We need a digital throttle and brake servo for our 1/5 scale petrol trucks. It'll carry our brand and a contract factory will build it, 10,000 a year. Owners drive hard through mud and spray and spill petrol on everything, and hobby shops must be able to swap stripped gears with just a screwdriver.

At 7.4 V it has to give 3.43 N m stalled and 375 degrees a second unloaded, and it must still work on a 6 V receiver pack. With a 25 mm horn that's 137 N sideways on the output. Full brake can mean full force for about a second at a time. Normal 1 to 2 ms pulses should turn it 60 degrees each way, and some radios ask for up to 90. It mustn't hurt itself if a command goes wild.

It drops into the existing tray: the opening is 66.5 x 30.5 mm and the four screws sit on 75.8 x 17.5 mm. There's 90 mm of length on top of the tray, 45 mm of depth below its top face and 26 mm above it, output included. The output axis is on the centre line, 19.9 mm inside the nearer pair of screws, because the linkage is already there. Our horns have the 15-tooth, 7.6 mm spline and an M3 screw. The receiver box is up to 240 mm away and takes the usual three-way plug at 2.54 mm pitch. Keep it under 200 g, and leave a flat of at least 17 x 13 mm on top for our label.

## Design

## What the truck asks of the output

The hard cases are a full stall and a horn load at the same moment. The 137 N is 3.43 N m / 25 mm. A gear train's efficiency varies with its grease and wear, so strength has to cover more than the rated torque. I take 66% efficiency for performance and 78% for strength.

The opening limits the body to about 66 x 30 mm, 0.25 mm clear on each side. The output axis then lies 18 mm from the middle of the body. Inside the 200 g limit I aim for 167 g.

## Motor and ratio: a narrow window

A brushed motor, 24.4 mm across and 27 mm long, fits the width with walls to spare. It stalls at 30 mN m and 5.9 A on 7.4 V, and runs free at 13,200 rpm. I allow 2 mN m for losses in lead, shunt and bridge.

- Torque needs a ratio of at least 3.43 / (0.028 x 0.66) = 186.
- 375 degrees a second is 62.5 rpm. With 3% drag, speed allows at most 13,200 x 0.97 / 62.5 = 205.

Teeth of 11:60, 12:48, 12:38 and 11:31 give 194.7:1.

- Stall: 0.028 x 194.7 x 0.66 = 3.6 N m.
- Speed: 13,200 x 0.97 x 6 / 194.7 = 395 degrees a second.
- Strength case: 0.028 x 194.7 x 0.78 = 4.3 N m.

## Folding 61 mm of gears into the body

| Choice | Option | Outcome |
|---|---|---|
| Meshes | Three, 5.8:1 each | An 11-tooth, module 0.8 pinion needs a 64-tooth wheel, 51 mm across. Its 25.6 mm radius runs over the tray screws, 21.7 mm from the output axis. Rejected |
| | Four | The largest wheel is 25.8 mm across. Chosen |
| Pins | One per gear, in a row | Centres add up to 14.2 + 15 + 15 + 16.8 = 61 mm. With 12.2 mm of motor and 15 mm beyond the output, that is 88 mm. Rejected |
| | Two, one of them shared | Motor to output is 31 mm. Chosen |
| Last mesh | Plastic teeth | Root stress near 240 MPa, far above acetal or nylon. Rejected |
| | Case-hardened steel | Chosen |
| Body round the motor | Moulded nylon | Keeps the motor's heat in one spot. Rejected |
| | Aluminium | Spreads it round the whole body. Chosen |

The first and third gears share the centre pin; the second runs on the end pin. That pin's axis is only 0.8 mm from the motor's, so it can't reach down past the motor pinion. A tower on the deck bridges the pinion and holds the pin, and the second wheel is a bell that drops over the tower.

All pinions are shifted out by 0.35 modules, because 11 or 12 plain teeth would be undercut. The wheels are shifted in by the same amount, so the centres stay standard.

## The last mesh and the output shaft

At 4.3 N m the teeth carry 4.3 / 0.0124 = 347 N. Over a 5.5 mm face at module 0.8 that is 79 MPa, or about 240 MPa at the root with a form factor of 3.

The output wheel sits between two ball bearings whose centres are 20 mm apart. A 25 mm horn then pulls 172 N, 8.3 mm above the upper bearing's centre. With the tooth force in the worst direction:

- Upper bearing, 8 x 16 x 4: 172 x 28.3 / 20 + 369 x 10.35 / 20 = 434 N, against a static rating near 590 N.
- Lower bearing, 8 x 14 x 4: about 250 N, against about 385 N.

The shaft is 7075-T6. Its weakest section in torsion is the spline, 6.7 mm at the root round the M3 thread: 4,300 / 57 mm³ = 75 MPa shear. With 28 MPa of bending from the horn that makes 133 MPa, against about 500 at yield; fatigue has still to be worked out. The wheel's ground bore is pressed on a round seat for centring, and two flats carry the torque.

## Keeping gear centres true in plastic

Deck and gear cover are glass-filled nylon, and moulding alone won't place four meshes. Each gets one milling set-up after moulding that cuts its bearing, bush and pin seats together with the faces that locate it. Six lands in the cover fit the deck's rim with 0.02 mm on each side. The tightest mesh, 12:38, has 0.06 mm of backlash, so it tolerates 0.06 / (2 x tan 20°) = 0.082 mm of centre error; the set-ups are toleranced to hold 0.05 mm. But the motor's pilot is as moulded: with its play, the motor's mesh can close by 0.07 + 0.065 + 0.025 = 0.16 mm, where 0.11 is free. That can bind, so the pilot must be milled too, with less play. The tower covers it from above, so that takes a second set-up from below, with the deck located by its milled rim.

## When a command goes wild

The controller accepts 90 degrees at most. At 100 degrees a steel pin in the output wheel meets a solid nylon block in the cover. The potentiometer turns 220 degrees, so it never reaches its own ends.

The pin pushes with 4.3 / 0.009 = 478 N. A round seat in the block takes it over about 2.1 x 3.7 mm, at 62 MPa. I estimate 65 MPa in the block's body, still to be tested.

## Heat, current and wiring

After 1.5 s of overload the controller cuts the motor to 1.4 A. Winding resistance is 7.4 / 5.9 = 1.25 ohm, so the lasting loss is 1.4² x 1.25 = 2.5 W. Silicone paste carries it across the 0.25 mm gap between can and cradle. It never sets, where a curing filler would bond the motor in. Over about 1,250 mm² at 1.5 W/m K it costs only 2.5 x 0.00025 / (1.5 x 0.00125) = 0.3 K. I expect the case to rise about 25 K. That is to be tested, and so is whether the paste stays in its gap through heat and shaking.

The board lies beside the motor, pressed onto three ledges by a foam pad. All inner wiring stays below the deck and none of it flexes. A cable tie behind the grommet takes a pull on the lead.

## Keeping mud and petrol out

Both seams hold a 0.8 mm nitrile cord squeezed to 0.6 mm. There is an O-ring round the shaft and one under each case screw's head. The top screws have a sealing coat, and a nitrile grommet grips the lead.

## Making the pieces at 10,000 a year

| Piece | Material | Process and what it asks |
|---|---|---|
| Gear cover, deck, bottom cover | PA6-GF30 | Injection moulded in two-plate tools; drafted walls; gear seats in cover and deck milled |
| Middle case | Aluminium 6063-T6 | Extruded, sawn, milled, tapped, anodised; one constant section |
| Output shaft | Aluminium 7075-T6 | Turned, milled, hard anodised with seats masked |
| Output wheel, third wheel, three pinions | Steel 16MnCr5 | Turned, hobbed, case hardened; wheels broached; pinions and output wheel ground |
| Second wheel | Steel 42CrMo4 | Turned, broached, hobbed |
| First wheel, motor pinion | Brass C360 | Turned, hobbed; wheel broached |
| Pin bushes | Brass C360 | Turned, knurled, reamed |
| Drive insert | Acetal | Injection moulded |
| Board | FR4 | Two copper layers |
| Grommet | NBR | Compression moulded |
| Foam pad, label | Foam, PET | Die cut |

Each compound gear is a wheel pressed on the cut-down teeth of its pinion, so every set of teeth can be hobbed freely.

Bought: motor, potentiometer, bearings, hardened pins, thrust washers, screws, O-rings, connectors, cable tie, heat-conducting paste and lead.

## Building it and opening it again

1. Fit bush, end pin, lower bearing, potentiometer and motor to the deck. The motor's pinion passes up through its pilot hole.
2. Lower the deck into the middle case, inject the paste and lay the seam seal.
3. Stack the centre pin, first gear, second gear, output and third gear, with the potentiometer at mid travel.
4. Fit the cover and its two top screws.
5. Fit board, grommet and bottom cover from below, then the four case screws.

To change gears, a shop takes off the horn, takes out the six screws and lifts the cover. With the gears off, two more screws free the motor, and the paste lets it slide out downwards. But its wires are soldered to the board, so neither it nor the pinion on its shaft can be changed with just a screwdriver: for that gear the need is missed. Before release the motor's wires must get a plug, so that a shop can change motor and pinion as one spare. It has to carry 5.9 A at a stall, where the potentiometer's type is rated for 1 A, and fit with its wires into the 9 mm between board and floor. Its type and place have still to be worked out, and the model that follows doesn't have it.

## Check against the brief

| Target | Verdict |
|---|---|
| 3.43 N m at 7.4 V | Not shown: 3.6 calculated on a guessed 66%; a test must give at least 63% |
| 375 degrees a second | Open: 395 if the train's drag is 3%; it may be 7% at most, to be measured |
| 137 N on the output | Met as a static load; bearings and shaft are sized for 172 N |
| Works on 6 V | Met by calculation, about 2.9 N m |
| Full force for one second | Open: each second puts 7.4 x 5.9 = 44 J into the motor; the winding's heat over repeated braking has to be worked out, and the cut-back at 1.5 s tested |
| 60 degrees, up to 90 | Met by the mechanism, which stops at 100; firmware to be tested |
| Survives a wild command | To be tested, once the rotor's blow on the stops is worked out |
| Opening 66.5 x 30.5 mm | Met, 66 x 30; the grommet lies flush |
| Screws, output axis, spline, M3 | Met: 75.8 x 17.5; 37.9 - 18 = 19.9; 15 teeth on 7.6; M3 |
| 90 mm long; 45 below, 26 above | Met: 82; 40.2; 23.5 |
| Lead and plug | Met, 270 mm |
| Under 200 g | Met by estimate, about 182 g; 15 g over my own aim |
| Mud, spray, petrol | To be tested; no immersion rating claimed |
| Gears changed with a screwdriver | Met for the four gears above the deck; missed for the motor's pinion |
| Label flat 17 x 13 mm | Met, 19.8 x 15.6 |

The first three of these points stay open; the last is a trade-off I accept:

- The nylon stops are a backstop, not made for repeated blows at full speed. If the rotor's blow proves too much for them, they need a cushion.
- There is no slip clutch, so a crash loads the teeth directly. The buyer must say what load the linkage can send back.
- There is no brake; the output holds only while powered. Whether a spring then shuts the throttle is a question to the buyer, not yet answered.
- Lasting torque after the cut-back is less than 1 N m.

design.py (build123d, millimetres) builds the pieces and their assembly, and ends with product, the parts list, where each made piece names the folder of its shop programs. Its other words: bodies: what moves as one, the first standing still; joins: how the copies of a body hold; joints: a tree, each at 0 in the pose drawn; flexible: thin and springy; stops: copies that meet at the end of a range; couples: gears, screws, belts and cables; cables: drawn only; order: each copy with the way it comes from, and how far; show: about six seconds of the product at work; part_of: the larger machine; in_place: wound, tied or threaded where it sits; yearly: how many are made in a year; spec: the ratings, loads, sizes and flows of such a product; drives: what moves each axis; tolerances: datums, sizes and fits that matter, by piece. Part 1 of 2:

FILE: design.py
"""Digital 1/5 scale throttle servo: brushed motor, four metal spur meshes, 15-tooth output spline."""
import math

from build123d import *


# ---- Case. Its four pieces share one origin, the middle of the footprint; names that end in _Z are levels.
LENGTH, WIDTH, HEIGHT, CORNER_R = 66, 30, 57.8, 1.2
DRAFT, ROOT_R = 0.5, 0.5
CASE_LOW_Z, CASE_HIGH_Z, SEAM = 5, 34.8, 0.35
REGISTER_L, REGISTER_W, REGISTER_R = 62.8, 26.8, 1.6  # pocket at each end of the middle case
REGISTER_PLAY, DECK_POCKET_EASE = 0.1, 0.05
LAND, LAND_PLAY = 0.25, 0.02  # six lands inside the gear cover's skirt pilot it on the deck's rim; both are milled with the gear seats
SEAL_CORD, SEAL_HEIGHT, SEAL_WIDTH = 0.8, 0.6, 1.05  # seam seals, squeezed by a quarter, and their grooves
SCREW_CORD, SCREW_GLAND_D, SCREW_GLAND_H = 0.6, 4, 0.45  # O-ring that each case screw's head squeezes by a quarter
CASE_SCREW_X, CASE_SCREW_Y = 29.2, 11.2
CASE_SCREW_D, CASE_SCREW_L, CASE_SCREW_CLEAR, CASE_SCREW_PILOT, CASE_HEAD_D = 2.5, 42, 2.8, 2.15, 5  # tightened to 0.15 N m
CASE_SCREW_PITCH, CASE_SCREW_THREAD, TOP_SCREW_THREAD = 1.1, 12, 16  # the rest of each shank is plain
TOP_SCREW_X, TOP_SCREW_Y = 9.1, 12.2  # tightened to 0.06 N m: 150 N, 18 MPa under the head and at the boss's foot
SMALL_SCREW_D, SMALL_PITCH, SMALL_SCREW_CLEAR, SMALL_HEAD_D, SMALL_HEAD_H, TOP_SCREW_L = 2, 0.4, 2.3, 4, 1.6, 30
CASE_SCREWS = [(sx * CASE_SCREW_X, sy * CASE_SCREW_Y) for sx in (-1, 1) for sy in (-1, 1)]
TOP_SCREWS = [(TOP_SCREW_X, s * TOP_SCREW_Y) for s in (-1, 1)]

# ---- Gear train, 194.7 : 1. Teeth, pins and thrust faces take 1 g of plastic-safe lithium grease with MoS2.
# Each mesh: module, pinion teeth, wheel teeth, backlash of each gear
MESHES = {"motor": (0.4, 11, 60, 0.04), "first": (0.5, 12, 48, 0.04), "second": (0.6, 12, 38, 0.03), "third": (0.8, 11, 31, 0.035)}
PRESSURE_ANGLE, SHIFT = 20, 0.35  # pinions are shifted out, wheels in
TOPPING = 0.1  # modules taken off the hardened pinions' tips, which leaves them 0.45 modules wide
CENTRES = {name: m * (small + large) / 2 for name, (m, small, large, _) in MESHES.items()}
RATIOS = {name: large / small for name, (_, small, large, _) in MESHES.items()}
OUTPUT_X = 18
CENTRE_X = OUTPUT_X - CENTRES["third"]
END_X = CENTRE_X - CENTRES["second"]
MOTOR_X = CENTRE_X - CENTRES["motor"]
PIN_D, CENTRE_PIN_L, END_PIN_L, PIN_PLAY, PIN_END_PLAY, GEAR_BORE = 3, 22, 14, 0.25, 0.7, 3.035  # a pinion's bore closes a little as its wheel is pressed on
BUSH_D, BUSH_BORE, BUSH_L, BUSH_GRIP = 5, 3.02, 2.8, 0.05  # the knurl outside is drawn plain
WASHER_BORE, WASHER_D, WASHER_T = 3.1, 5, 0.25  # thrust washers under the second and the third pinion
THRUST_GAP, STUB_GRIP, EDGE = 0.05, 0.05, 0.3

# ---- Gear cover
ROOF_Z, COVER_WALL, PARTING_STEP = 57.1, 1.7, 0.2
FLANK_MOTOR_Z, FLANK_OUTPUT_Z = 50, 51.8  # the flanks peak at the top screws
HOOD_W, HOOD_DRAFT, HOOD_R, RAMP_X, RAMP_ANGLE, RAMP_R, BEVEL_X, BEVEL_ANGLE = 26.4, 1.5, 0.8, -21.4, 34.5, 1.5, 25.2, 35.5
TAB_Z, TAB_T, OVER_TABS, TAB_R = 40.2, 4.2, 82, 1
SLOT_X, SLOT_Y, SLOT_D, SLOT_THROAT, THROAT_R = 37.9, 8.75, 5.8, 3.2, 0.4  # 1/5 scale servo tray, 75.8 x 17.5
RIB_T, RIB_H, RIB_L = 1.4, 2.6, 7
BOSS_D, SHAFT_HOLE = 13.4, 8.5
SPOT_D, SPOT_DEPTH = 4.5, 0.6
LABEL_X, LABEL_L, LABEL_W, LABEL_R, LABEL_T, LABEL_GAP = -5.2, 19.8, 15.6, 0.8, 0.2, 0.2
CORNER_BOSS_D, TOP_BOSS_D, TOP_BOSS_L, BUSH_BOSS_D, WEB_T = 5, 3.6, 11, 7.6, 0.9
COVER_BUSH_Z, TOP_HOLE_WAIST_Z = 51.3, 47
STOP_BLOCK_Z, STOP_BLOCK_T, STOP_SEAT, STOP_SEAT_D, STOP_EASE = 47, 4, 0.9, 3.14, 0.045

# ---- Deck
DECK_Z, DECK_T, BAND_Z, RIM_Z, RIM_T, DECK_LEAD, DECK_WEB, DECK_WEB_Z = 32, 2, 35.3, 37.4, 1.2, 0.4, 1.4, 36.9
DECK_BUSH_Z, DECK_BOSS_D, PAD_D, GEAR_ROOM, RIM_GAP = 32.8, 8.4, 5.6, 0.3, 9
TOWER_D, TOWER_Z, TOWER_ROOM_Z, WINDOW_DRAFT, END_PIN_Z, END_PIN_GRIP, END_PIN_CORE = 9.2, 43.8, 38.5, 3, 40, 0.03, 2.7
POT_Z, POT_BOSS_D, POT_BOSS_Z, MOTOR_PILOT, POT_PILOT = 29.8, 4.6, 36.9, 6.45, 6.1

# ---- Middle case
CASE_WALL, CRADLE_WALL, CRADLE_L, CRADLE_MOUTH, CRADLE_PLAY = 1.6, 1.1, 12, 20, 0.5
PORT_D, PORT_WALL, PORT_SLIT, LUG_D, END_RIB_W, END_RIB_L, PROFILE_R = 3, 1.1, 1.7, 4.6, 3, 1.5, 0.45
LOW_POCKET_Z, LUG_THREAD, LUG_DRILLED = 6.5, 6.2, 7.6
FILLER_Z, FILLER_L = 7, 24  # heat-conducting paste between the motor's can and its cradle; it never sets, so the motor can be taken out

# ---- Bottom cover
RELIEF, RELIEF_H, FOOT_EDGE = 6.8, 1, 0.3
FLOOR_T, LIP_T, SEAT_D, HEAD_BORE, HEAD_Z = 1.6, 0.9, 8.4, 5.3, 3.1

# ---- Output shaft. Spline: D15T (Hitec D1) servo spline, 15 V teeth on 7.6, M3 horn screw
SPLINE_TEETH, SPLINE_D, SPLINE_ROOT, SPLINE_PLAY, SPLINE_LAND, SPLINE_Z, SPLINE_L, HORN_L = 15, 7.6, 6.6, 0.03, 0.1, 63.7, 6.7, 4.8
SPLINE_ROOT_R = 0.5  # takes 0.07 off the depth of each V, below the tips of a horn's teeth
HORN_SCREW_D, HORN_PITCH, HORN_THREAD, HORN_DRILLED, HORN_SINK = 3, 0.5, 7, 9.5, 3.7
SHAFT_Z, HUB_D, SHOULDER_D, END_PLAY = 31.6, 8.6, 9.4, 0.2
WHEEL_SEAT_D, WHEEL_SEAT_L, WHEEL_GRIP = 11.5, 2.5, 0.04  # the wheel's ground bore is pressed on this seat
DRIVE_D, DRIVE_HOLE, DRIVE_FLATS, DRIVE_PLAY = 11, 11.3, 9.5, 0.06  # two flats above it drive the wheel, and clock its stop pin to the potentiometer

# ---- Output wheel and stop
OUTPUT_Z, OUTPUT_FACE = 41, 5.5
STOP_PIN_D, STOP_PIN_L, STOP_PIN_R, STOP_PIN_GRIP = 3, 10, 9, 0.02
SOFT_FROM = 6.5  # from here outward, round the pin, the wheel takes no case; these teeth never mesh
TRAVEL = 100  # each way to the stops; pulses of 1 to 2 ms command 60 of it, and the controller commands 90 at most

# ---- Bearings: MR148ZZ in the deck, 688 in the cover; each is outside, inner ring's outside, outer ring's bore
BEARING_BORE, BEARING_W, LOWER_BEARING, UPPER_BEARING = 8, 4, (14, 9.8, 12.2), (16, 10.2, 13.8)
LOWER_BEARING_Z, UPPER_BEARING_Z, BEARING_WALL, RING_RELIEF, BEARING_GRIP, SLIP = 31.4, 51.4, 1.7, 0.3, 0.04, 0.015
SHAFT_CORD, GLAND_D, GLAND_H = 1, 9.6, 1.4  # the shaft's O-ring

# ---- Compound gears: where each wheel and pinion begins and ends
FIRST_Z, SECOND_Z, THIRD_Z = 35.8, 38.2, 47.9
FIRST_FACE, SECOND_FACE, THIRD_FACE, THIRD_DISH_D, THIRD_DISH = 1.8, 2.2, 3.1, 18, 0.8
BELL_D, BELL_BORE, BELL_H, BELL_WEB = 12.2, 10.2, 9.1, 2.8
FIRST_PINION_Z, THIRD_PINION_Z, SECOND_PINION_Z = DECK_BUSH_Z + BUSH_L + THRUST_GAP, 40.95, TOWER_Z + WASHER_T + THRUST_GAP
CENTRE_WASHER_Z, TRAIN_TOP_Z = THIRD_PINION_Z - THRUST_GAP - WASHER_T, 51.1
PINIONS = {  # length of the full teeth, length of the cut-down teeth that the wheel is pressed on
    "first": (CENTRE_WASHER_Z - THRUST_GAP - FIRST_Z - FIRST_FACE, FIRST_Z + FIRST_FACE - FIRST_PINION_Z),
    "second": (TRAIN_TOP_Z - SECOND_Z - BELL_H, SECOND_Z + BELL_H - SECOND_PINION_Z),
    "third": (THIRD_Z - THIRD_PINION_Z, TRAIN_TOP_Z - THIRD_Z)}
MOTOR_PINION_Z, MOTOR_PINION_L, MOTOR_KNURL = 34.6, 3.5, 0.04  # the knurl on the motor's shaft is drawn as a plain step

# ---- Motor and potentiometer
MOTOR_D, MOTOR_L, MOTOR_BOSS_D, MOTOR_BOSS_H, MOTOR_SHAFT_D, MOTOR_SHAFT_L = 24.4, 27, 6.4, 1.7, 2, 6
MOTOR_SCREW_Y, MOTOR_SCREW_L, MOTOR_THREAD, MOTOR_TAG_X, MOTOR_TAG_Y, MOTOR_TAG_H = 8.5, 5, 4, 4, 8, 2.6
POT_SIZE, POT_H, POT_EAR_Y, POT_EAR_W, POT_EAR_T, POT_BUSH_D, POT_BUSH_H = 13, 6, 10, 5, 1, 6, 1.2
POT_SHAFT_D, POT_BLADE, POT_BLADE_Z, POT_TIP_Z, POT_TAG_Y, POT_TAG_PITCH, POT_TAG_H = 4, 1.6, 31.2, 35, 5, 2.3, 2.5
POT_SCREW_D, POT_SCREW_L, POT_SCREW_PILOT = 2.2, 6.5, 1.8
MOTOR_SCREWS = [(MOTOR_X, s * MOTOR_SCREW_Y) for s in (-1, 1)]
POT_SCREWS = [(OUTPUT_X, s * POT_EAR_Y) for s in (-1, 1)]

# ---- Drive insert: a sprung fork in the output shaft that pinches the potentiometer's blade and lets it slide sideways
INSERT_Z, INSERT_T, INSERT_W, INSERT_ROOM = 31.8, 3.6, 3.6, 5.6
JAW_L, JAW_GAP, JAW_PINCH, JAW_MOUTH, PINCH_FROM, PINCH_L, BRIDGE_L = 5, 1.8, 0.15, 2.8, 1, 0.8, 1.2
TONGUE_T, TONGUE_W, TONGUE_L, TONGUE_R, TONGUE_GRIP = 2.6, 3.4, 2.2, 1.15, 0.08
DRIVE_FLOOR_Z = INSERT_Z + JAW_L + BRIDGE_L
DRIVE_SLOT_Z = DRIVE_FLOOR_Z + TONGUE_L + 0.2

# ---- Board; a foam pad holds it on three ledges of the middle case
BOARD_X0, BOARD_X1, BOARD_W, BOARD_T, BOARD_Z, BOARD_CUT_X, BOARD_CUT_Y, BOARD_R = 0.8, 31.2, 26.4, 1.2, 10.6, 26.3, 8.3, 0.6
WIRE_NOTCH_X, WIRE_NOTCH_L, WIRE_NOTCH = 15.7, 3.6, 1.4  # the potentiometer's wires pass it to their socket on the underside
LEAD_PADS = [(24.3, y) for y in (3, 0, -3)]  # signal, plus, ground
MOTOR_PADS = [(3.6, y) for y in (8, -8)]
SOCKET_X, SOCKET_Y, SOCKET_PITCH, SOCKET_GRIP = 20.85, 11, 1.5, 0.04  # JST ZH, three ways
SOCKET_L, SOCKET_W, SOCKET_H, SOCKET_DEPTH, SOCKET_OFFSET, SOCKET_WALL, MATED_H = 6, 3.5, 4.5, 3, 0.45, 0.5, 5.6
POT_PADS = [(SOCKET_X + k * SOCKET_PITCH, SOCKET_Y) for k in (-1, 0, 1)]  # ground, wiper, +4 V
THICK_HOLE, THIN_HOLE = 1.1, 0.73
FOAM_X, FOAM_L, FOAM_W, FOAM_T, FOAM_R, STAND_Z, STAND_RIBS = 14, 16, 14, 8, 1.5, 5, 6

# ---- Lead, grommet and plug (JR type, three ways at 2.54 mm). The grommet lies flush, so that the body passes a tray opening of 66.5 x 30.5.
LEAD_Z, CORE_D = 6.5, 1.5
NOTCH_W, NOTCH_H, NOTCH_FLARE, FLANGE, FLANGE_T, GROMMET_GRIP, LEAD_GRIP, LEAD_WEB = 7, 3, 0.8, 1, 1, 0.25, 0.2, 0.8
TIE_W, TIE_T, TIE_HEAD = 1.8, 0.8, 2.8  # a cable tie behind the grommet takes a pull on the lead
TIE_X = LENGTH / 2 - CASE_WALL - FLANGE_T - TIE_W / 2
PLUG_L, PLUG_W, PLUG_T, PLUG_PITCH, COLLAR_L, COLLAR = 14, 8, 2.7, 2.54, 3, 0.25
LOOP_X, LOOP_R, PLUG_X = 96, 20, 80
SLACK_R = 2.6  # bends of the potentiometer's wires

ON_BASE = (Align.CENTER, Align.CENTER, Align.MIN)
HANGING = (Align.CENTER, Align.CENTER, Align.MAX)


def level(z):
    return Plane.XY.offset(z)


def polar(radius, angle):
    return radius * math.cos(angle), radius * math.sin(angle)


def tan(degrees):
    return math.tan(math.radians(degrees))


def rounds(z, diameter, places):
    """Circles at a level."""
    with BuildSketch(level(z)) as sketch:
        with Locations(*places):
            Circle(diameter / 2)
    return sketch.sketch


def outline(z, length, width, radius, x=0):
    """A rounded rectangle at a level."""
    with BuildSketch(level(z)) as sketch:
        with Locations((x, 0)):
            RectangleRounded(length, width, radius)
    return sketch.sketch


def register(z, grow=0):
    """The outline of the register, larger by grow all round."""
    return outline(z, REGISTER_L + 2 * grow, REGISTER_W + 2 * grow, max(REGISTER_R + grow, 0.5))


def upright(points):
    """A polygon in the XZ plane."""
    with BuildSketch(Plane.XZ) as sketch:
        with BuildLine():
            Polyline(*points, close=True)
        make_face()
    return sketch.sketch


def drilled(diameter, top, depth, point=118):
    """Half section of a blind hole with the drill's point."""
    r = diameter / 2
    return upright([(0, top), (r, top), (r, top - depth), (0, top - depth - r / tan(point / 2))])


def sleeve(bore, diameter, length, inner_edge, outer_edge):
    """Half section of a sleeve with its four edges broken."""
    a, b = bore / 2, diameter / 2
    return upright([(a + inner_edge, 0), (b - outer_edge, 0), (b, outer_edge), (b, length - outer_edge), (b - outer_edge, length),
                    (a + inner_edge, length), (a, length - inner_edge), (a, inner_edge)])


def axis_at(x, y=0):
    return Axis((x, y, 0), (0, 0, 1))


def seat(x, diameter, mouth_z, floor_z, stock=0):
    """Half section of a round seat at x, with its lead-in; stock stays on its wall and floor."""
    r, way = diameter / 2, math.copysign(1, floor_z - mouth_z)
    return upright([(x, mouth_z), (x + r + EDGE, mouth_z), (x + r - stock, mouth_z + way * (EDGE + stock)), (x + r - stock, floor_z - way * stock), (x, floor_z - way * stock)])


def top_bosses(z, grow=0):
    """Feet of the two top screws: each fills the wedge between two wheels and the wall."""
    wall, nose, half = REGISTER_W / 2, TOP_SCREW_Y - TOP_BOSS_D / 2 - grow, TOP_BOSS_L / 2 + grow
    with BuildSketch(level(z)) as sketch:
        for x, y in TOP_SCREWS:
            corners = [(-0.8, nose), (0.8, nose), (half, wall), (half, wall + 1), (-half, wall + 1), (-half, wall)]
            with Locations(Location((x, 0), 0 if y > 0 else 180)):
                Polygon(*corners, align=None)
    return sketch.sketch


class Teeth:
    """Involute teeth of a mesh's pinion or wheel; the first tooth points along +x."""

    def __init__(self, mesh, wheel=False):
        self.module, small, large, self.backlash = MESHES[mesh]
        self.count, self.shift = (large, -SHIFT) if wheel else (small, SHIFT)
        self.pitch = self.module * self.count / 2
        self.base = self.pitch * math.cos(math.radians(PRESSURE_ANGLE))
        self.tip = self.pitch + self.module * (1 + self.shift - (0 if wheel or mesh == "motor" else TOPPING))
        self.root = self.pitch + self.module * (self.shift - 1.25)
        self.edge = min(self.module / 2, EDGE)  # chamfer on the ends of the teeth

    def half(self, radius):
        """Half the angle of a tooth at that radius."""
        involute = lambda a: math.tan(a) - a
        thickness = self.module * (math.pi / 2 + 2 * self.shift * tan(PRESSURE_ANGLE)) - self.backlash
        return thickness / (2 * self.pitch) + involute(math.radians(PRESSURE_ANGLE)) - involute(math.acos(min(self.base / radius, 1)))

    def sketch(self):
        step, foot = 2 * math.pi / self.count, self.root + self.module / 4
        start = max(foot, self.base)
        with BuildSketch() as sketch:
            with BuildLine():
                for k in range(self.count):
                    flank = lambda r, side, k=k: polar(r, k * step + side * self.half(r))
                    for side in (-1, 1):
                        if start > foot:
                            Line(flank(foot, side), flank(start, side))
                        ThreePointArc(flank(start, side), flank((start + self.tip) / 2, side), flank(self.tip, side))
                    ThreePointArc(flank(self.tip, -1), polar(self.tip, k * step), flank(self.tip, 1))
                    ThreePointArc(flank(foot, 1), polar(self.root, (k + 0.5) * step), flank(foot, -1, k + 1))
            make_face()
        return sketch.sketch

    def end_chamfer(self, z, way):
        """Half section of what comes off the tooth ends at z; way is 1 at the top and -1 at the bottom."""
        return upright([(self.tip - self.edge, z), (self.tip + 1, z), (self.tip + 1, z - way * (self.edge + 1))])

    def socket_mouth(self):
        """Diameter of the countersink that leads the pinion into its toothed hole."""
        return 2 * self.pitch + 0.1

    def socket_lead(self, z, way):
        r = self.socket_mouth() / 2
        return upright([(r - 1, z), (r, z), (r - 1, z - way)])

    def socket_bore(self):
        """The bore that the wheel's toothed hole is broached from."""
        return round(2 * self.root + 0.7 * self.module, 1)

    def socket(self):
        """Corners of the toothed hole that grips this pinion's teeth, cut down to the pitch circle."""
        inner, outer, step = self.socket_bore() / 2 - 0.05, self.pitch - STUB_GRIP / 2, 2 * math.pi / self.count
        flank = [(r, self.half(r)) for r in (inner, (self.base + outer) / 2, outer)]
        tooth = [(r, -a) for r, a in flank] + [(outer, 0)] + flank[::-1]
        return [polar(r, k * step + a) for k in range(self.count) for r, a in tooth]

    def socket_sketch(self):
        with BuildSketch() as sketch:
            Polygon(*self.socket(), align=None)
            Circle(self.socket_bore() / 2)
        return sketch.sketch


# ---------------------------------------------------------------- case

def above_flanks(drop):
    """All that lies above the cover's flanks, lowered by drop."""
    end = LENGTH / 2
    return upright([(-end, FLANK_MOTOR_Z - drop), (TOP_SCREW_X, ROOF_Z - drop), (end, FLANK_OUTPUT_Z - drop), (end, HEIGHT + 1), (-end, HEIGHT + 1)])


def hood(wall):
    """The raised hood with its ramp and bevel, smaller by wall."""
    foot_z, roof_z, over_z = FLANK_MOTOR_Z - 2 * COVER_WALL, ROOF_Z - wall, ROOF_Z + 3
    ramp = lambda z: (RAMP_X - (ROOF_Z - z) / tan(RAMP_ANGLE) + wall / math.sin(math.radians(RAMP_ANGLE)), z)
    bevel = lambda z: (BEVEL_X + (ROOF_Z - z) / tan(BEVEL_ANGLE) - wall / math.sin(math.radians(BEVEL_ANGLE)), z)
    half = lambda z: HOOD_W / 2 - wall + (ROOF_Z - z) * tan(HOOD_DRAFT)
    with BuildPart() as part:
        extrude(upright([ramp(foot_z), bevel(foot_z), bevel(over_z), ramp(over_z)]), WIDTH, both=True)
        with BuildSketch(Plane.YZ):
            Polygon((-half(foot_z), foot_z), (half(foot_z), foot_z), (half(over_z), over_z), (-half(over_z), over_z), align=None)
        extrude(amount=LENGTH, both=True, mode=Mode.INTERSECT)
        fillet([e for e in part.edges() if e.center().X < RAMP_X and foot_z + 1 < e.center().Z < over_z - 1], max(RAMP_R - wall, 0.6))
        # the roof, with a round shoulder along each side
        with BuildSketch(Plane.YZ) as roof:
            Polygon((-half(foot_z), foot_z), (half(foot_z), foot_z), (half(roof_z), roof_z), (-half(roof_z), roof_z), align=None)
            fillet(roof.vertices().group_by(Axis.Y)[-1], max(HOOD_R - wall, ROOT_R))
        extrude(amount=LENGTH / 2 - 0.5 - wall, both=True, mode=Mode.INTERSECT)
    return part.part


def stop_block(side):
    """Lies beside the stop pin, which stands on the +x axis and sinks into its round seat."""
    start, height = UPPER_BEARING[0] / 2 + EDGE, ROOF_Z - STOP_BLOCK_Z
    with BuildPart() as part:
        with BuildSketch(level(STOP_BLOCK_Z)):
            with Locations((start, side * (STOP_PIN_D / 2 - STOP_SEAT + STOP_BLOCK_T / 2))):
                Rectangle(WIDTH / 2 + EDGE - start, STOP_BLOCK_T, align=(Align.MIN, Align.CENTER))
        extrude(amount=height, taper=-DRAFT)
        extrude(rounds(STOP_BLOCK_Z, STOP_SEAT_D, [(STOP_PIN_R, side * (STOP_PIN_D - STOP_SEAT_D) / 2 + side * STOP_EASE)]), OUTPUT_Z + STOP_PIN_L + EDGE - STOP_BLOCK_Z, taper=DRAFT, mode=Mode.SUBTRACT)
    return part.part


def cover_room(stock):
    """The gear room under the cover, less the bosses and ribs that stand in it."""
    seat_z, low_z, land_z = UPPER_BEARING_Z + BEARING_W, CASE_HIGH_Z - 1, CASE_HIGH_Z + SEAL_HEIGHT
    pins, output = [(CENTRE_X, 0), (END_X, 0)], [(OUTPUT_X, 0)]
    bearing_d, _, ring_bore = UPPER_BEARING
    with BuildPart() as part:
        extrude(register(low_z), HEIGHT - low_z, taper=DRAFT)
        extrude(above_flanks(COVER_WALL), WIDTH, both=True, mode=Mode.SUBTRACT)
        add(hood(COVER_WALL))
        # screw bosses, joined fully to the walls; under their feet they run on as the lands
        with BuildSketch(level(land_z)) as bosses:
            with Locations(*[(x + math.copysign(CORNER_BOSS_D / 2, x), y + math.copysign(CORNER_BOSS_D / 2, y)) for x, y in CASE_SCREWS]):
                RectangleRounded(2 * CORNER_BOSS_D, 2 * CORNER_BOSS_D, CORNER_BOSS_D / 2)
        for sketch in (bosses.sketch, top_bosses(land_z)):
            extrude(sketch, ROOF_Z - land_z, taper=-DRAFT, mode=Mode.SUBTRACT)
        extrude(register(low_z, -LAND - stock), RIM_Z - stock - low_z)
        # room for the output wheel in the flanks of the top screws' bosses
        extrude(rounds(STOP_BLOCK_Z, 2 * (Teeth("third", wheel=True).tip + GEAR_ROOM), output), RIM_Z - stock - STOP_BLOCK_Z, taper=-DRAFT)
        # seats of the bushes and the bearing, and the webs that tie them to the hood
        extrude(rounds(COVER_BUSH_Z + 0.2, BUSH_BOSS_D, pins), ROOF_Z - COVER_BUSH_Z, taper=-2 * DRAFT, mode=Mode.SUBTRACT)
        extrude(rounds(UPPER_BEARING_Z + 0.1, bearing_d + 2 * BEARING_WALL, output), ROOF_Z - UPPER_BEARING_Z, taper=-2 * DRAFT, mode=Mode.SUBTRACT)
        web_z = COVER_BUSH_Z + 1
        for x, length, width in ((END_X, WEB_T, WIDTH), (CENTRE_X, WEB_T, WIDTH), ((END_X + OUTPUT_X) / 2, OUTPUT_X - END_X, WEB_T)):
            extrude(outline(web_z, length, width, 0.2, x), ROOF_Z - web_z, taper=-2 * DRAFT, mode=Mode.SUBTRACT)
        # the two blocks that the stop pin meets, each with a round seat for it; they join the bearing's boss, the wall and a top screw's boss
        for side in (-1, 1):
            add(Location((OUTPUT_X, 0), side * TRAVEL) * stop_block(side), mode=Mode.SUBTRACT)
        # bearing seat, relief over the inner ring, O-ring gland and shaft hole
        revolve(seat(OUTPUT_X, bearing_d - BEARING_GRIP, UPPER_BEARING_Z + 0.1, seat_z, stock), axis_at(OUTPUT_X))
        relief_z = seat_z + RING_RELIEF / 2
        gland = upright([(0, UPPER_BEARING_Z), (ring_bore / 2, UPPER_BEARING_Z), (ring_bore / 2, relief_z), (GLAND_D / 2 + EDGE, relief_z), (GLAND_D / 2, relief_z + EDGE),
                         (GLAND_D / 2, seat_z + GLAND_H), (SHAFT_HOLE / 2, seat_z + GLAND_H), (SHAFT_HOLE / 2, HEIGHT + 1), (0, HEIGHT + 1)])
        revolve(Pos(OUTPUT_X, 0) * gland, axis_at(OUTPUT_X))
        # bush seats, with a recess that takes each pin's end and shuts it in
        for (x, _), top_z in zip(pins, (DECK_BUSH_Z + CENTRE_PIN_L, END_PIN_Z + END_PIN_L)):
            revolve(seat(x, BUSH_D - BUSH_GRIP, COVER_BUSH_Z + 0.2, COVER_BUSH_Z + BUSH_L, stock), axis_at(x))
            extrude(rounds(COVER_BUSH_Z, PIN_D + 2 * PIN_PLAY, [(x, 0)]), top_z + PIN_END_PLAY - COVER_BUSH_Z)
    return part.part


def make_gear_cover(stock=0):
    """With stock: as moulded, before its lands, feet and seats are milled."""
    rim_z, tab_top, spot_z = CASE_HIGH_Z + SEAM, TAB_Z + TAB_T, ROOF_Z - SPOT_DEPTH
    with BuildPart() as part:
        extrude(outline(TAB_Z, LENGTH, WIDTH, CORNER_R), HEIGHT - TAB_Z, taper=DRAFT)
        extrude(above_flanks(0), WIDTH, both=True, mode=Mode.SUBTRACT)
        add(hood(0))
        # the skirt steps in at the parting line
        extrude(outline(TAB_Z, LENGTH - PARTING_STEP, WIDTH - PARTING_STEP, CORNER_R), rim_z - TAB_Z, taper=DRAFT)
        # tabs with four open slots, and their ribs
        with BuildSketch(level(TAB_Z)) as tabs:
            RectangleRounded(OVER_TABS, WIDTH, TAB_R)
            with GridLocations(2 * SLOT_X, 2 * SLOT_Y, 2, 2):
                Circle(SLOT_D / 2, mode=Mode.SUBTRACT)
            with GridLocations(OVER_TABS, 2 * SLOT_Y, 2, 2):
                Rectangle(SLOT_D, SLOT_THROAT, mode=Mode.SUBTRACT)
            fillet([v for v in tabs.vertices() if abs(abs(v.X) - OVER_TABS / 2) < 0.01 and abs(v.Y) < SLOT_Y + SLOT_THROAT], THROAT_R)
        extrude(tabs.sketch, TAB_T, taper=DRAFT)
        for side in (-1, 1):
            root, toe = side * (LENGTH / 2 - 0.5), side * (LENGTH / 2 + RIB_L)
            extrude(upright([(root, tab_top), (toe, tab_top), (root, tab_top + RIB_H + 0.2)]), RIB_T / 2, both=True)
        extrude(rounds(ROOF_Z, BOSS_D, [(OUTPUT_X, 0)]), HEIGHT - ROOF_Z, taper=3)
        extrude(outline(ROOF_Z - LABEL_T, LABEL_L + 2 * LABEL_GAP, LABEL_W + 2 * LABEL_GAP, LABEL_R + LABEL_GAP, LABEL_X), 1, mode=Mode.SUBTRACT)
        extrude(rounds(spot_z, SPOT_D, TOP_SCREWS), 1, taper=-3, mode=Mode.SUBTRACT)
        add(cover_room(stock), mode=Mode.SUBTRACT)
        extrude(register(CASE_HIGH_Z + SEAL_HEIGHT, SEAL_WIDTH - REGISTER_PLAY), -1, mode=Mode.SUBTRACT)
        # holes of the top screws, cored from both ends so that head and foot keep their lands
        for end_z in (spot_z, CASE_HIGH_Z):
            extrude(rounds(TOP_HOLE_WAIST_Z, SMALL_SCREW_CLEAR - 0.1, TOP_SCREWS), end_z - TOP_HOLE_WAIST_Z, taper=-DRAFT, mode=Mode.SUBTRACT)
        # pilot holes of the case screws, cored up to the wall
        for x, y in CASE_SCREWS:
            flank_z = FLANK_OUTPUT_Z if x > 0 else FLANK_MOTOR_Z
            extrude(rounds(RIM_Z, CASE_SCREW_PILOT, [(x, y)]), flank_z - COVER_WALL - RIM_Z, taper=DRAFT, mode=Mode.SUBTRACT)
        with Locations(*[(x, y, RIM_Z - stock) for x, y in CASE_SCREWS]):
            Cone(CASE_SCREW_CLEAR / 2 + stock, CASE_SCREW_PILOT / 2 - 0.1, 0.5 + stock, align=ON_BASE, mode=Mode.SUBTRACT)
    return part.part


def make_deck(stock=0):
    """With stock: as moulded, before its rim, tower and seats are milled."""
    top_z, edge, parting_z = DECK_Z + DECK_T, -REGISTER_PLAY, DECK_Z + DECK_LEAD
    output, motor, first_wheel = [(OUTPUT_X, 0)], [(MOTOR_X, 0)], 2 * (Teeth("motor", wheel=True).tip + GEAR_ROOM)
    (bearing_d, _, ring_bore), boss_z = LOWER_BEARING, LOWER_BEARING_Z + BEARING_W - 0.1
    with BuildPart() as well:
        extrude(register(top_z, edge - RIM_T), RIM_Z - top_z + 1, taper=-2 * DRAFT)
        fillet(well.edges().group_by(Axis.Z)[0], ROOT_R)
        # pads that the cover's bosses stand on
        with BuildSketch(level(top_z)) as pads:
            with Locations(*[(x + math.copysign(PAD_D / 2, x), y + math.copysign(PAD_D / 2, y)) for x, y in CASE_SCREWS]):
                RectangleRounded(2 * PAD_D, 2 * PAD_D, PAD_D / 2)
        for sketch in (pads.sketch, top_bosses(top_z, 0.4)):
            extrude(sketch, RIM_Z - top_z + 2, taper=2 * DRAFT, mode=Mode.SUBTRACT)
    with BuildPart() as wheel_room:
        extrude(rounds(top_z, first_wheel, [(CENTRE_X, 0)]), TOWER_Z - top_z + 1, taper=-DRAFT)
        with Locations((CENTRE_X, 0, top_z)):
            Box(LENGTH, REGISTER_W + 2 * (edge - RIM_T - ROOT_R) - 0.2, HEIGHT, align=ON_BASE, mode=Mode.INTERSECT)
        with Locations((CENTRE_X, 0, FIRST_Z - GEAR_ROOM)):
            Box(RIM_GAP, WIDTH, RIM_Z - DECK_Z, align=ON_BASE)
    with BuildPart() as part:
        # plate and rim: a lead-in for the case's pocket below, the band that pilots the cover above
        extrude(register(parting_z, edge), BAND_Z - parting_z, taper=DRAFT)
        extrude(register(BAND_Z, -LAND - LAND_PLAY + stock), RIM_Z + stock - BAND_Z)
        chamfer(part.edges().group_by(Axis.Z)[-1], EDGE + 2 * stock)
        extrude(register(parting_z, edge), -DECK_LEAD, taper=30)
        add(well.part, mode=Mode.SUBTRACT)
        # tower over the motor's pinion, and webs
        extrude(rounds(top_z, TOWER_D, [(END_X, 0)]), TOWER_Z + stock - top_z, taper=2 * DRAFT)
        reach = REGISTER_L / 2 + edge - RIM_T / 2
        for start, end in ((OUTPUT_X + bearing_d / 2 + 0.8, reach), (-reach, END_X)):
            extrude(outline(top_z, end - start, DECK_WEB, 0.2, (start + end) / 2), DECK_WEB_Z - top_z, taper=2 * DRAFT)
        add(wheel_room.part, mode=Mode.SUBTRACT)
        # the lower bearing lies in the plane of the plate; under it hangs the potentiometer's seat with two screw bosses
        for diameter, places, end_z in ((bearing_d + 2 * BEARING_WALL, output, boss_z), (POT_BOSS_D, POT_SCREWS, POT_BOSS_Z)):
            extrude(rounds(top_z, diameter, places), end_z - top_z, taper=2 * DRAFT)
            extrude(rounds(DECK_Z, diameter, places), POT_Z - DECK_Z, taper=2 * DRAFT)
        revolve(seat(OUTPUT_X, bearing_d - BEARING_GRIP, boss_z, LOWER_BEARING_Z, stock), axis_at(OUTPUT_X), mode=Mode.SUBTRACT)
        extrude(rounds(LOWER_BEARING_Z - RING_RELIEF, ring_bore, output), BEARING_W, mode=Mode.SUBTRACT)
        revolve(seat(OUTPUT_X, POT_PILOT, POT_Z, LOWER_BEARING_Z), axis_at(OUTPUT_X), mode=Mode.SUBTRACT)
        # seat of the centre pin's bush
        bush_z = DECK_BUSH_Z + BUSH_L - 0.2
        extrude(rounds(top_z, DECK_BOSS_D, [(CENTRE_X, 0)]), bush_z - top_z, taper=3)
        revolve(seat(CENTRE_X, BUSH_D - BUSH_GRIP, bush_z, DECK_BUSH_Z, stock), axis_at(CENTRE_X), mode=Mode.SUBTRACT)
        # motor's pilot, the pinion's room and the end pin's hole
        revolve(seat(MOTOR_X, MOTOR_PILOT, DECK_Z, top_z), axis_at(MOTOR_X), mode=Mode.SUBTRACT)
        extrude(rounds(top_z, MOTOR_PILOT, motor), TOWER_ROOM_Z - top_z, taper=WINDOW_DRAFT, mode=Mode.SUBTRACT)
        revolve(seat(END_X, PIN_D - END_PIN_GRIP, TOWER_Z, END_PIN_Z, stock), axis_at(END_X), mode=Mode.SUBTRACT)
        extrude(rounds(END_PIN_Z - 0.5, END_PIN_CORE, [(END_X, 0)]), TOWER_Z - END_PIN_Z, mode=Mode.SUBTRACT)
        extrude(rounds(TOWER_Z, PIN_D - END_PIN_GRIP + 2 * EDGE, [(END_X, 0)]), 1, mode=Mode.SUBTRACT)
        # screw holes; those of the top screws are open to the edge
        for x, y in POT_SCREWS:
            revolve(Pos(0, y) * seat(x, POT_SCREW_PILOT, POT_Z, POT_Z + POT_SCREW_L - POT_EAR_T + 0.7), axis_at(x, y), mode=Mode.SUBTRACT)
        with BuildSketch(level(parting_z)) as holes:
            with Locations(*CASE_SCREWS):
                Circle(CASE_SCREW_CLEAR / 2)
            with Locations(*MOTOR_SCREWS):
                Circle(SMALL_SCREW_CLEAR / 2)
            with Locations(*[(x, y + math.copysign(SMALL_SCREW_CLEAR / 2, y)) for x, y in TOP_SCREWS]):
                SlotOverall(2 * SMALL_SCREW_CLEAR, SMALL_SCREW_CLEAR, rotation=90)
        extrude(holes.sketch, RIM_Z - DECK_Z, taper=-DRAFT, mode=Mode.SUBTRACT)
        extrude(holes.sketch, -DECK_LEAD, taper=-15, mode=Mode.SUBTRACT)
    return part.part


def case_profile():
    """The extruded section: motor cradle, four open screw ports, two lugs and a rib for the board."""
    bay_l, bay_w, bore = LENGTH - 2 * CASE_WALL, WIDTH - 2 * CASE_WALL, (MOTOR_D + CRADLE_PLAY) / 2
    port = PORT_D + 2 * PORT_WALL
    with BuildSketch() as bays:
        Rectangle(bay_l, bay_w)
        with Locations((MOTOR_X, 0)):
            Circle(bore + CRADLE_WALL, mode=Mode.SUBTRACT)
            Rectangle(CRADLE_L, WIDTH, mode=Mode.SUBTRACT)
            Circle(bore)
            Rectangle(bore + 2 * CRADLE_WALL, CRADLE_MOUTH, align=(Align.MAX, Align.CENTER))
        with Locations(*[(x + math.copysign(port / 2, x), y + math.copysign(port / 2, y)) for x, y in CASE_SCREWS]):
            RectangleRounded(2 * port, 2 * port, port / 2, mode=Mode.SUBTRACT)
        with Locations(*[(x, y + math.copysign(LUG_D / 2, y)) for x, y in TOP_SCREWS]):
            SlotOverall(2 * LUG_D, LUG_D, rotation=90, mode=Mode.SUBTRACT)
        with Locations((bay_l / 2, 0)):
            Rectangle(2 * END_RIB_L, END_RIB_W, mode=Mode.SUBTRACT)
        for x, y in CASE_SCREWS:
            with Locations(Location((x, y), math.degrees(math.atan2(-math.copysign(1, y), -math.copysign(1, x))))):
                Circle(PORT_D / 2)
                Rectangle(port * 0.6, PORT_SLIT, align=(Align.MIN, Align.CENTER))
        fillet(bays.vertices().filter_by(lambda v: is_corner(v, bays.edges())), PROFILE_R)
    with BuildSketch() as sketch:
        RectangleRounded(LENGTH, WIDTH, CORNER_R)
        add(bays.sketch, mode=Mode.SUBTRACT)
    return sketch.sketch


def is_corner(vertex, edges):
    ways = [e.tangent_at(t) for e in edges for t in (0, 1) if (e.position_at(t) - Vector(vertex)).length < 1e-4]
    return abs(ways[0].dot(ways[1])) < 0.99


def notch(z, grow=0):
    """The grommet's notch through the end wall, from its outside; the flare keeps the grommet from being pushed in."""
    half = NOTCH_W / 2 + grow
    side = [(0, half + NOTCH_FLARE), (-NOTCH_FLARE, half), (-CASE_WALL, half)]
    with BuildSketch(level(z)) as sketch:
        Polygon(*side, *[(x, -y) for x, y in reversed(side)], align=None)
    return sketch.sketch


def make_middle_case():
    ledge_z, bay_w = BOARD_Z + BOARD_T, WIDTH - 2 * CASE_WALL
    with BuildPart() as part:
        extrude(level(CASE_LOW_Z) * case_profile(), CASE_HIGH_Z - CASE_LOW_Z)
        extrude(register(DECK_Z, DECK_POCKET_EASE), CASE_HIGH_Z - DECK_Z, mode=Mode.SUBTRACT)
        extrude(register(CASE_LOW_Z), LOW_POCKET_Z - CASE_LOW_Z, mode=Mode.SUBTRACT)
        # lugs and rib are cut back to ledges for the board
        with BuildSketch(level(CASE_LOW_Z)):
            with Locations((TOP_SCREW_X, 0)):
                Rectangle(2 * LUG_D, bay_w)
            with Locations((LENGTH / 2 - CASE_WALL, 0)):
                Rectangle(2 * END_RIB_L, 2 * END_RIB_W, align=(Align.MAX, Align.CENTER))
        extrude(amount=ledge_z - CASE_LOW_Z, mode=Mode.SUBTRACT)
        extrude(Pos(LENGTH / 2, 0) * notch(CASE_LOW_Z), NOTCH_H, mode=Mode.SUBTRACT)
        # M2 threads of the top screws
        extrude(rounds(DECK_Z, SMALL_SCREW_D, TOP_SCREWS), -LUG_THREAD, mode=Mode.SUBTRACT)
        for x, y in TOP_SCREWS:
            revolve(Pos(x, y) * drilled(SMALL_SCREW_D - SMALL_PITCH, DECK_Z, LUG_DRILLED, 140), axis_at(x, y), mode=Mode.SUBTRACT)
    return part.part


def make_bottom_cover():
    rim_z, groove_z, lip = CASE_LOW_Z - SEAM, CASE_LOW_Z - SEAL_HEIGHT, -REGISTER_PLAY
    with BuildPart() as well:
        extrude(register(FLOOR_T, lip - LIP_T), LOW_POCKET_Z, taper=-2 * DRAFT)
        extrude(rounds(FLOOR_T, SEAT_D, CASE_SCREWS), LOW_POCKET_Z, taper=2 * DRAFT, mode=Mode.SUBTRACT)
        fillet(well.edges().group_by(Axis.Z)[0], ROOT_R)
    with BuildPart() as part:
        extrude(outline(rim_z, LENGTH, WIDTH, CORNER_R), -rim_z, taper=2 * DRAFT)
        chamfer(part.edges().group_by(Axis.Z)[0], FOOT_EDGE)
        extrude(register(groove_z, lip + SEAL_WIDTH), 1, mode=Mode.SUBTRACT)
        # the lip goes into the middle case and stops on the floor of its pocket
        extrude(register(groove_z, lip), LOW_POCKET_Z - groove_z, taper=2 * DRAFT)
        chamfer(part.edges().group_by(Axis.Z)[-1], EDGE)
        add(well.part, mode=Mode.SUBTRACT)
        # close ribs that press the whole of the board's foam pad
        with BuildSketch(level(STAND_Z)) as ribs:
            with Locations((FOAM_X, 0)):
                with GridLocations((FOAM_L - 2 * LIP_T) / (STAND_RIBS - 1), 0, STAND_RIBS, 1):
                    SlotOverall(FOAM_W - 1, LIP_T, rotation=90)
        extrude(ribs.sketch, FLOOR_T - STAND_Z, taper=-2 * DRAFT)
        with Locations((LENGTH / 2 - CASE_WALL, 0, CASE_LOW_Z)):
            Box(2 * CASE_WALL, NOTCH_W + 2 * FLANGE + 0.4, NOTCH_H, align=ON_BASE, mode=Mode.SUBTRACT)
        # corner reliefs, with the screw heads sunk in them
        with BuildSketch(level(RELIEF_H)) as reliefs:
            with GridLocations(LENGTH, WIDTH, 2, 2):
                RectangleRounded(2 * RELIEF, 2 * RELIEF, RELIEF - (WIDTH / 2 - CASE_SCREW_Y))
        extrude(reliefs.sketch, -RELIEF_H, taper=-3, mode=Mode.SUBTRACT)
        extrude(rounds(HEAD_Z, HEAD_BORE, CASE_SCREWS), -HEAD_Z, taper=-2 * DRAFT, mode=Mode.SUBTRACT)
        extrude(rounds(HEAD_Z, SCREW_GLAND_D, CASE_SCREWS), SCREW_GLAND_H, mode=Mode.SUBTRACT)
        extrude(rounds(HEAD_Z, CASE_SCREW_CLEAR - 0.1, CASE_SCREWS), LOW_POCKET_Z, taper=-DRAFT, mode=Mode.SUBTRACT)
    return part.part


def make_seam_seal():
    """A thin O-ring, as it lies stretched round the register."""
    grow = SEAL_CORD / 2 - REGISTER_PLAY
    path = register(0, grow).wire()
    with BuildPart() as part:
        with BuildSketch(Plane(path @ 0, z_dir=path % 0)):
            Circle(SEAL_CORD / 2)
        sweep(path=path)
    return part.part


def make_label():
    with BuildPart() as part:
        extrude(outline(0, LABEL_L, LABEL_W, LABEL_R), LABEL_T)
    return part.part


# ---------------------------------------------------------------- gear train

def shaft_profile():
    """Radius and height of the output shaft's outside as turned, from its lower end."""
    journal, wheel_seat, drive, tip = (BEARING_BORE - SLIP) / 2, (WHEEL_SEAT_D + WHEEL_GRIP) / 2, DRIVE_D / 2, (SPLINE_D - SPLINE_PLAY) / 2
    hub_z, seat_z, drive_z = LOWER_BEARING_Z + BEARING_W, OUTPUT_Z + WHEEL_SEAT_L, OUTPUT_Z + OUTPUT_FACE
    shoulder_z, spline_z = UPPER_BEARING_Z - END_PLAY, SPLINE_Z - SPLINE_L
    points = [(journal - EDGE, SHAFT_Z), (journal, SHAFT_Z + EDGE), (journal, hub_z), (HUB_D / 2, hub_z), (HUB_D / 2, OUTPUT_Z), (wheel_seat, OUTPUT_Z),
              (wheel_seat, seat_z - EDGE), (drive, seat_z), (drive, drive_z - EDGE), (drive - EDGE, drive_z), (SHOULDER_D / 2, drive_z), (SHOULDER_D / 2, shoulder_z),
              (journal, shoulder_z), (journal, spline_z - 0.4), (tip, spline_z), (tip, SPLINE_Z - 0.15), (tip - 0.15, SPLINE_Z)]
    return [(r, z - SHAFT_Z) for r, z in points]


def serration():
    """Corners of the horn spline: straight flanks and a narrow land on each tip."""
    tip, root, step = (SPLINE_D - SPLINE_PLAY) / 2, (SPLINE_ROOT - SPLINE_PLAY) / 2, 2 * math.pi / SPLINE_TEETH
    tooth = [(tip, -SPLINE_LAND / 2 / tip), (tip, SPLINE_LAND / 2 / tip), (root, step / 2)]
    return [polar(r, k * step + a) for k in range(SPLINE_TEETH) for r, a in tooth]


def make_output_shaft():
    top, floor = SPLINE_Z - SHAFT_Z, DRIVE_FLOOR_Z - SHAFT_Z
    with BuildPart() as part:
        revolve(upright([(0, 0), *shaft_profile(), (HORN_SINK / 2, top), (0, top - HORN_SINK / 2)]), Axis.Z)
        with BuildSketch(level(top)) as gaps:
            Circle(BEARING_BORE)
            Polygon(*serration(), align=None, mode=Mode.SUBTRACT)
            fillet([v for v in gaps.vertices() if math.hypot(v.X, v.Y) < SPLINE_ROOT / 2], SPLINE_ROOT_R)
        extrude(amount=-SPLINE_L, mode=Mode.SUBTRACT)
        extrude(rounds(top, HORN_SCREW_D, [(0, 0)]), -HORN_THREAD, mode=Mode.SUBTRACT)
        revolve(drilled(HORN_SCREW_D - HORN_PITCH, top, HORN_DRILLED), Axis.Z, mode=Mode.SUBTRACT)
        # two flats; the wheel stops where they end
        with Locations(*[(s * (DRIVE_FLATS - DRIVE_PLAY + WHEEL_SEAT_D) / 2, 0, OUTPUT_Z + WHEEL_SEAT_L - SHAFT_Z) for s in (-1, 1)]):
            Box(WHEEL_SEAT_D, WHEEL_SEAT_D, OUTPUT_FACE, align=ON_BASE, mode=Mode.SUBTRACT)
        # room for the drive insert, and the slot for its tongue
        revolve(seat(0, INSERT_ROOM, 0, floor), Axis.Z, mode=Mode.SUBTRACT)
        extrude(outline(floor, TONGUE_T - TONGUE_GRIP, TONGUE_W - TONGUE_GRIP, TONGUE_R - TONGUE_GRIP / 2), DRIVE_SLOT_Z - DRIVE_FLOOR_Z, mode=Mode.SUBTRACT)
    return part.part

def make_output_wheel():
    teeth = Teeth("third", wheel=True)
    with BuildPart() as part:
        extrude(teeth.sketch(), OUTPUT_FACE)
        for z, way in ((0, -1), (OUTPUT_FACE, 1)):
            revolve(teeth.end_chamfer(z, way), Axis.Z, mode=Mode.SUBTRACT)
        with BuildSketch():
            Circle(DRIVE_HOLE / 2)
            Rectangle(DRIVE_FLATS, WHEEL_SEAT_D, mode=Mode.INTERSECT)
        extrude(amount=OUTPUT_FACE, mode=Mode.SUBTRACT)
        revolve(seat(0, WHEEL_SEAT_D, 0, WHEEL_SEAT_L), Axis.Z, mode=Mode.SUBTRACT)
        revolve(seat(STOP_PIN_R, STOP_PIN_D, OUTPUT_FACE, 0), axis_at(STOP_PIN_R), mode=Mode.SUBTRACT)
    return part.part


def make_drive_insert():
    """Lies as it is moulded: the jaws open toward -y. Drawn at its free size, with the pinch closer than the blade."""
    pinch, bridge = (POT_BLADE - JAW_PINCH) / 2, JAW_L + BRIDGE_L
    side = [(INSERT_T / 2, bridge), (INSERT_T / 2, 0), (JAW_MOUTH / 2, 0), (pinch, PINCH_FROM), (pinch, PINCH_FROM + PINCH_L),
            (JAW_GAP / 2, PINCH_FROM + 2 * PINCH_L), (JAW_GAP / 2, JAW_L)]
    with BuildPart() as part:
        with BuildSketch() as fork:
            Polygon(*[(-x, y) for x, y in side], *reversed(side), align=None)
            fillet([v for v in fork.vertices() if abs(v.Y - JAW_L) < 0.01], ROOT_R)
        extrude(amount=INSERT_W / 2, both=True)
        extrude(Plane.XZ.offset(-bridge) * outline(0, TONGUE_T, TONGUE_W, TONGUE_R), -TONGUE_L)
        chamfer(part.edges().group_by(Axis.Y)[-1], 0.4)
    return part.part


def pinion(mesh):
    """A steel pinion; at its foot the teeth are cut down to a spline for the wheel."""
    teeth, (full, stub) = Teeth(mesh), PINIONS[mesh]
    with BuildPart() as part:
        extrude(teeth.sketch(), stub + full)
        revolve(teeth.end_chamfer(stub + full, 1), Axis.Z, mode=Mode.SUBTRACT)
        revolve(upright([(teeth.pitch - EDGE / 2, 0), (teeth.tip + 1, 0), (teeth.tip + 1, stub), (teeth.pitch, stub), (teeth.pitch, EDGE)]), Axis.Z, mode=Mode.SUBTRACT)
        revolve(upright([(0, 0), (GEAR_BORE / 2, 0), (GEAR_BORE / 2, stub + full), (0, stub + full)]), Axis.Z, mode=Mode.SUBTRACT)
        chamfer([e for e in part.edges().filter_by(GeomType.CIRCLE) if abs(e.radius - GEAR_BORE / 2) < 1e-4], EDGE)
    return part.part


def make_first_pinion():
    return pinion("first")


def make_second_pinion():
    return pinion("second")


def make_third_pinion():
    return pinion("third")


def make_motor_pinion():
    teeth = Teeth("motor")
    with BuildPart() as part:
        extrude(teeth.sketch(), MOTOR_PINION_L)
        for z, way in ((0, -1), (MOTOR_PINION_L, 1)):
            revolve(teeth.end_chamfer(z, way), Axis.Z, mode=Mode.SUBTRACT)
        Hole(MOTOR_SHAFT_D / 2)
        chamfer([e for e in part.edges().filter_by(GeomType.CIRCLE) if abs(e.radius - MOTOR_SHAFT_D / 2) < 1e-4], EDGE)
    return part.part


def make_first_wheel():
    teeth, socket = Teeth("motor", wheel=True), Teeth("first")
    with BuildPart() as part:
        extrude(teeth.sketch(), FIRST_FACE)
        revolve(teeth.end_chamfer(0, -1), Axis.Z, mode=Mode.SUBTRACT)
        extrude(socket.socket_sketch(), FIRST_FACE, mode=Mode.SUBTRACT)
        revolve(socket.socket_lead(FIRST_FACE, 1), Axis.Z, mode=Mode.SUBTRACT)
    return part.part


def make_second_wheel():
    """A bell that covers the tower."""
    teeth, socket = Teeth("first", wheel=True), Teeth("second")
    with BuildPart() as part:
        extrude(teeth.sketch(), SECOND_FACE)
        revolve(teeth.end_chamfer(0, -1), Axis.Z, mode=Mode.SUBTRACT)
        Cylinder(BELL_D / 2, BELL_H, align=ON_BASE)
        chamfer(part.edges().group_by(Axis.Z)[-1], EDGE)
        Cylinder(BELL_BORE / 2, BELL_H - BELL_WEB, align=ON_BASE, mode=Mode.SUBTRACT)
        extrude(socket.socket_sketch(), BELL_H, mode=Mode.SUBTRACT)
        revolve(socket.socket_lead(BELL_H, 1), Axis.Z, mode=Mode.SUBTRACT)
    return part.part


def make_third_wheel():
    teeth, socket = Teeth("second", wheel=True), Teeth("third")
    with BuildPart() as part:
        extrude(teeth.sketch(), THIRD_FACE)
        revolve(teeth.end_chamfer(0, -1), Axis.Z, mode=Mode.SUBTRACT)
        extrude(rounds(THIRD_FACE, THIRD_DISH_D, [(0, 0)]), -THIRD_DISH, mode=Mode.SUBTRACT)
        extrude(socket.socket_sketch(), THIRD_FACE, mode=Mode.SUBTRACT)
        revolve(socket.socket_lead(0, -1), Axis.Z, mode=Mode.SUBTRACT)
    return part.part


def make_pin_bush():
    with BuildPart() as part:
        revolve(sleeve(BUSH_BORE, BUSH_D, BUSH_L, EDGE, EDGE), Axis.Z)
    return part.part


# ---------------------------------------------------------------- board, pad and grommet

def board_corners():
    side, start, end = BOARD_W / 2, WIRE_NOTCH_X + WIRE_NOTCH_L / 2, WIRE_NOTCH_X - WIRE_NOTCH_L / 2
    return [(BOARD_X0, -side), (BOARD_CUT_X, -side), (BOARD_CUT_X, -BOARD_CUT_Y), (BOARD_X1, -BOARD_CUT_Y), (BOARD_X1, BOARD_CUT_Y), (BOARD_CUT_X, BOARD_CUT_Y),
            (BOARD_CUT_X, side), (start, side), (start, side - WIRE_NOTCH), (end, side - WIRE_NOTCH), (end, side), (BOARD_X0, side)]


def make_board():
    with BuildPart() as part:
        with BuildSketch() as sketch:
            Polygon(*board_corners(), align=None)
            fillet(sketch.vertices(), BOARD_R)
        extrude(amount=BOARD_T)
        extrude(rounds(0, THICK_HOLE, LEAD_PADS + MOTOR_PADS), BOARD_T, mode=Mode.SUBTRACT)
        extrude(rounds(0, THIN_HOLE, POT_PADS), BOARD_T, mode=Mode.SUBTRACT)
    return part.part


def make_foam_pad():
    """Silicone sponge, drawn at its free thickness: the bottom cover squeezes it by 30%, and it presses the board with about 10 N."""
    with BuildPart() as part:
        extrude(outline(0, FOAM_L, FOAM_W, FOAM_R), FOAM_T)
    return part.part


def lead_slot():
    """The grommet's hole: three lobes that grip the ribbon's cores."""
    with BuildSketch() as sketch:
        with GridLocations(CORE_D, 0, 3, 1):
            Circle((CORE_D - LEAD_GRIP) / 2)
        Rectangle(2 * CORE_D, LEAD_WEB)
    return Plane.YZ * sketch.sketch


def make_grommet():
    """Drawn at its free size, along x from the outside of the case; the lead's centre is at z = 0."""
    low = CASE_LOW_Z - LEAD_Z
    with BuildPart() as part:
        extrude(notch(low, GROMMET_GRIP), NOTCH_H + GROMMET_GRIP)
        with Locations((-CASE_WALL, 0, low)):
            Box(FLANGE_T, NOTCH_W + 2 * FLANGE, NOTCH_H + FLANGE, align=(Align.MAX, Align.CENTER, Align.MIN))
        extrude(lead_slot(), -CASE_WALL - FLANGE_T, mode=Mode.SUBTRACT)
    return part.part


# ---------------------------------------------------------------- bought parts

def make_motor():
    """Can, end cap and tags; the mounting face is at z = 0."""
    with BuildPart() as part:
        Cylinder(MOTOR_D / 2, MOTOR_L, align=HANGING)
        fillet(part.edges().filter_by(GeomType.CIRCLE), 0.8)
        Cylinder(MOTOR_BOSS_D / 2, MOTOR_BOSS_H, align=ON_BASE)
        with Locations((0, 0, -MOTOR_L)):
            Cylinder(MOTOR_BOSS_D / 2, MOTOR_BOSS_H, align=HANGING)
        chamfer(part.edges().group_by(Axis.Z)[-1] + part.edges().group_by(Axis.Z)[0], EDGE)
        with Locations(*[(MOTOR_TAG_X, s * MOTOR_TAG_Y, -MOTOR_L) for s in (-1, 1)]):
            Box(0.4, 2, MOTOR_TAG_H, align=HANGING)
        extrude(rounds(-MOTOR_L, MOTOR_SHAFT_D + 0.06, [(0, 0)]), MOTOR_L + MOTOR_BOSS_H, mode=Mode.SUBTRACT)
        extrude(rounds(0, SMALL_SCREW_D, [(0, y) for _, y in MOTOR_SCREWS]), -MOTOR_THREAD, mode=Mode.SUBTRACT)
    return part.part


def make_motor_shaft():
    with BuildPart() as part:
        extrude(rounds(THRUST_GAP - MOTOR_L, MOTOR_SHAFT_D, [(0, 0)]), MOTOR_L + MOTOR_SHAFT_L - THRUST_GAP)
        extrude(rounds(MOTOR_SHAFT_L, MOTOR_SHAFT_D + MOTOR_KNURL, [(0, 0)]), MOTOR_PINION_Z - DECK_Z - MOTOR_SHAFT_L)
        chamfer(part.edges().group_by(Axis.Z)[-1], 0.2)
    return part.part


def make_potentiometer():
    """Body, ears, bush and three tags; the mounting face is at z = 0."""
    with BuildPart() as part:
        extrude(outline(0, POT_SIZE, POT_SIZE, 1.5), -POT_H)
        with BuildSketch():
            SlotOverall(2 * POT_EAR_Y + POT_EAR_W, POT_EAR_W, rotation=90)
            with GridLocations(0, 2 * POT_EAR_Y, 1, 2):
                Circle(POT_SCREW_D / 2 + 0.15, mode=Mode.SUBTRACT)
        extrude(amount=-POT_EAR_T)
        Cylinder(POT_BUSH_D / 2, POT_BUSH_H, align=ON_BASE)
        chamfer(part.edges().group_by(Axis.Z)[-1], EDGE)
        with Locations(*[(k * POT_TAG_PITCH, POT_TAG_Y, -POT_H) for k in (-1, 0, 1)]):
            Box(1.2, 0.3, POT_TAG_H, align=HANGING)
        extrude(rounds(1 - POT_H, POT_SHAFT_D + 0.06, [(0, 0)]), POT_H + POT_BUSH_H, mode=Mode.SUBTRACT)
    return part.part


def make_potentiometer_shaft():
    foot = 1 - POT_H + THRUST_GAP
    with BuildPart() as part:
        extrude(rounds(foot, POT_SHAFT_D, [(0, 0)]), POT_TIP_Z - POT_Z - foot)
        with Locations(*[(s * (POT_BLADE + POT_SHAFT_D) / 2, 0, POT_BLADE_Z - POT_Z) for s in (-1, 1)]):
            Box(POT_SHAFT_D, POT_SHAFT_D, POT_H, align=ON_BASE, mode=Mode.SUBTRACT)
        chamfer(part.edges().group_by(Axis.Z)[-1], EDGE)
    return part.part


def inner_ring(bearing):
    with BuildPart() as part:
        revolve(sleeve(BEARING_BORE, bearing[1], BEARING_W, 0.15, 0.05), Axis.Z)
    return part.part


def outer_ring(bearing):
    """With its cage or shields."""
    c, a, b = bearing[0] / 2, bearing[1] / 2 + 0.05, bearing[2] / 2
    half = [(a, 0.3), (b, 0.3), (b, 0), (c - 0.15, 0), (c, 0.15)]
    with BuildPart() as part:
        revolve(upright(half + [(r, BEARING_W - z) for r, z in reversed(half)]), Axis.Z)
    return part.part


def make_lower_bearing_inner_ring():
    return inner_ring(LOWER_BEARING)


def make_lower_bearing_outer_ring():
    return outer_ring(LOWER_BEARING)


def make_upper_bearing_inner_ring():
    return inner_ring(UPPER_BEARING)


def make_upper_bearing_outer_ring():
    return outer_ring(UPPER_BEARING)


def make_thrust_washer():
    with BuildPart() as part:
        Cylinder(WASHER_D / 2, WASHER_T, align=ON_BASE)
        Hole(WASHER_BORE / 2)
    return part.part


def make_heat_filler():
    """Paste, as it lies between can and cradle."""
    with BuildPart() as part:
        with BuildSketch():
            Circle((MOTOR_D + CRADLE_PLAY) / 2)
            Circle(MOTOR_D / 2, mode=Mode.SUBTRACT)
            Rectangle(MOTOR_D, CRADLE_MOUTH + 1, align=(Align.MAX, Align.CENTER), mode=Mode.SUBTRACT)
        extrude(amount=FILLER_L)
    return part.part
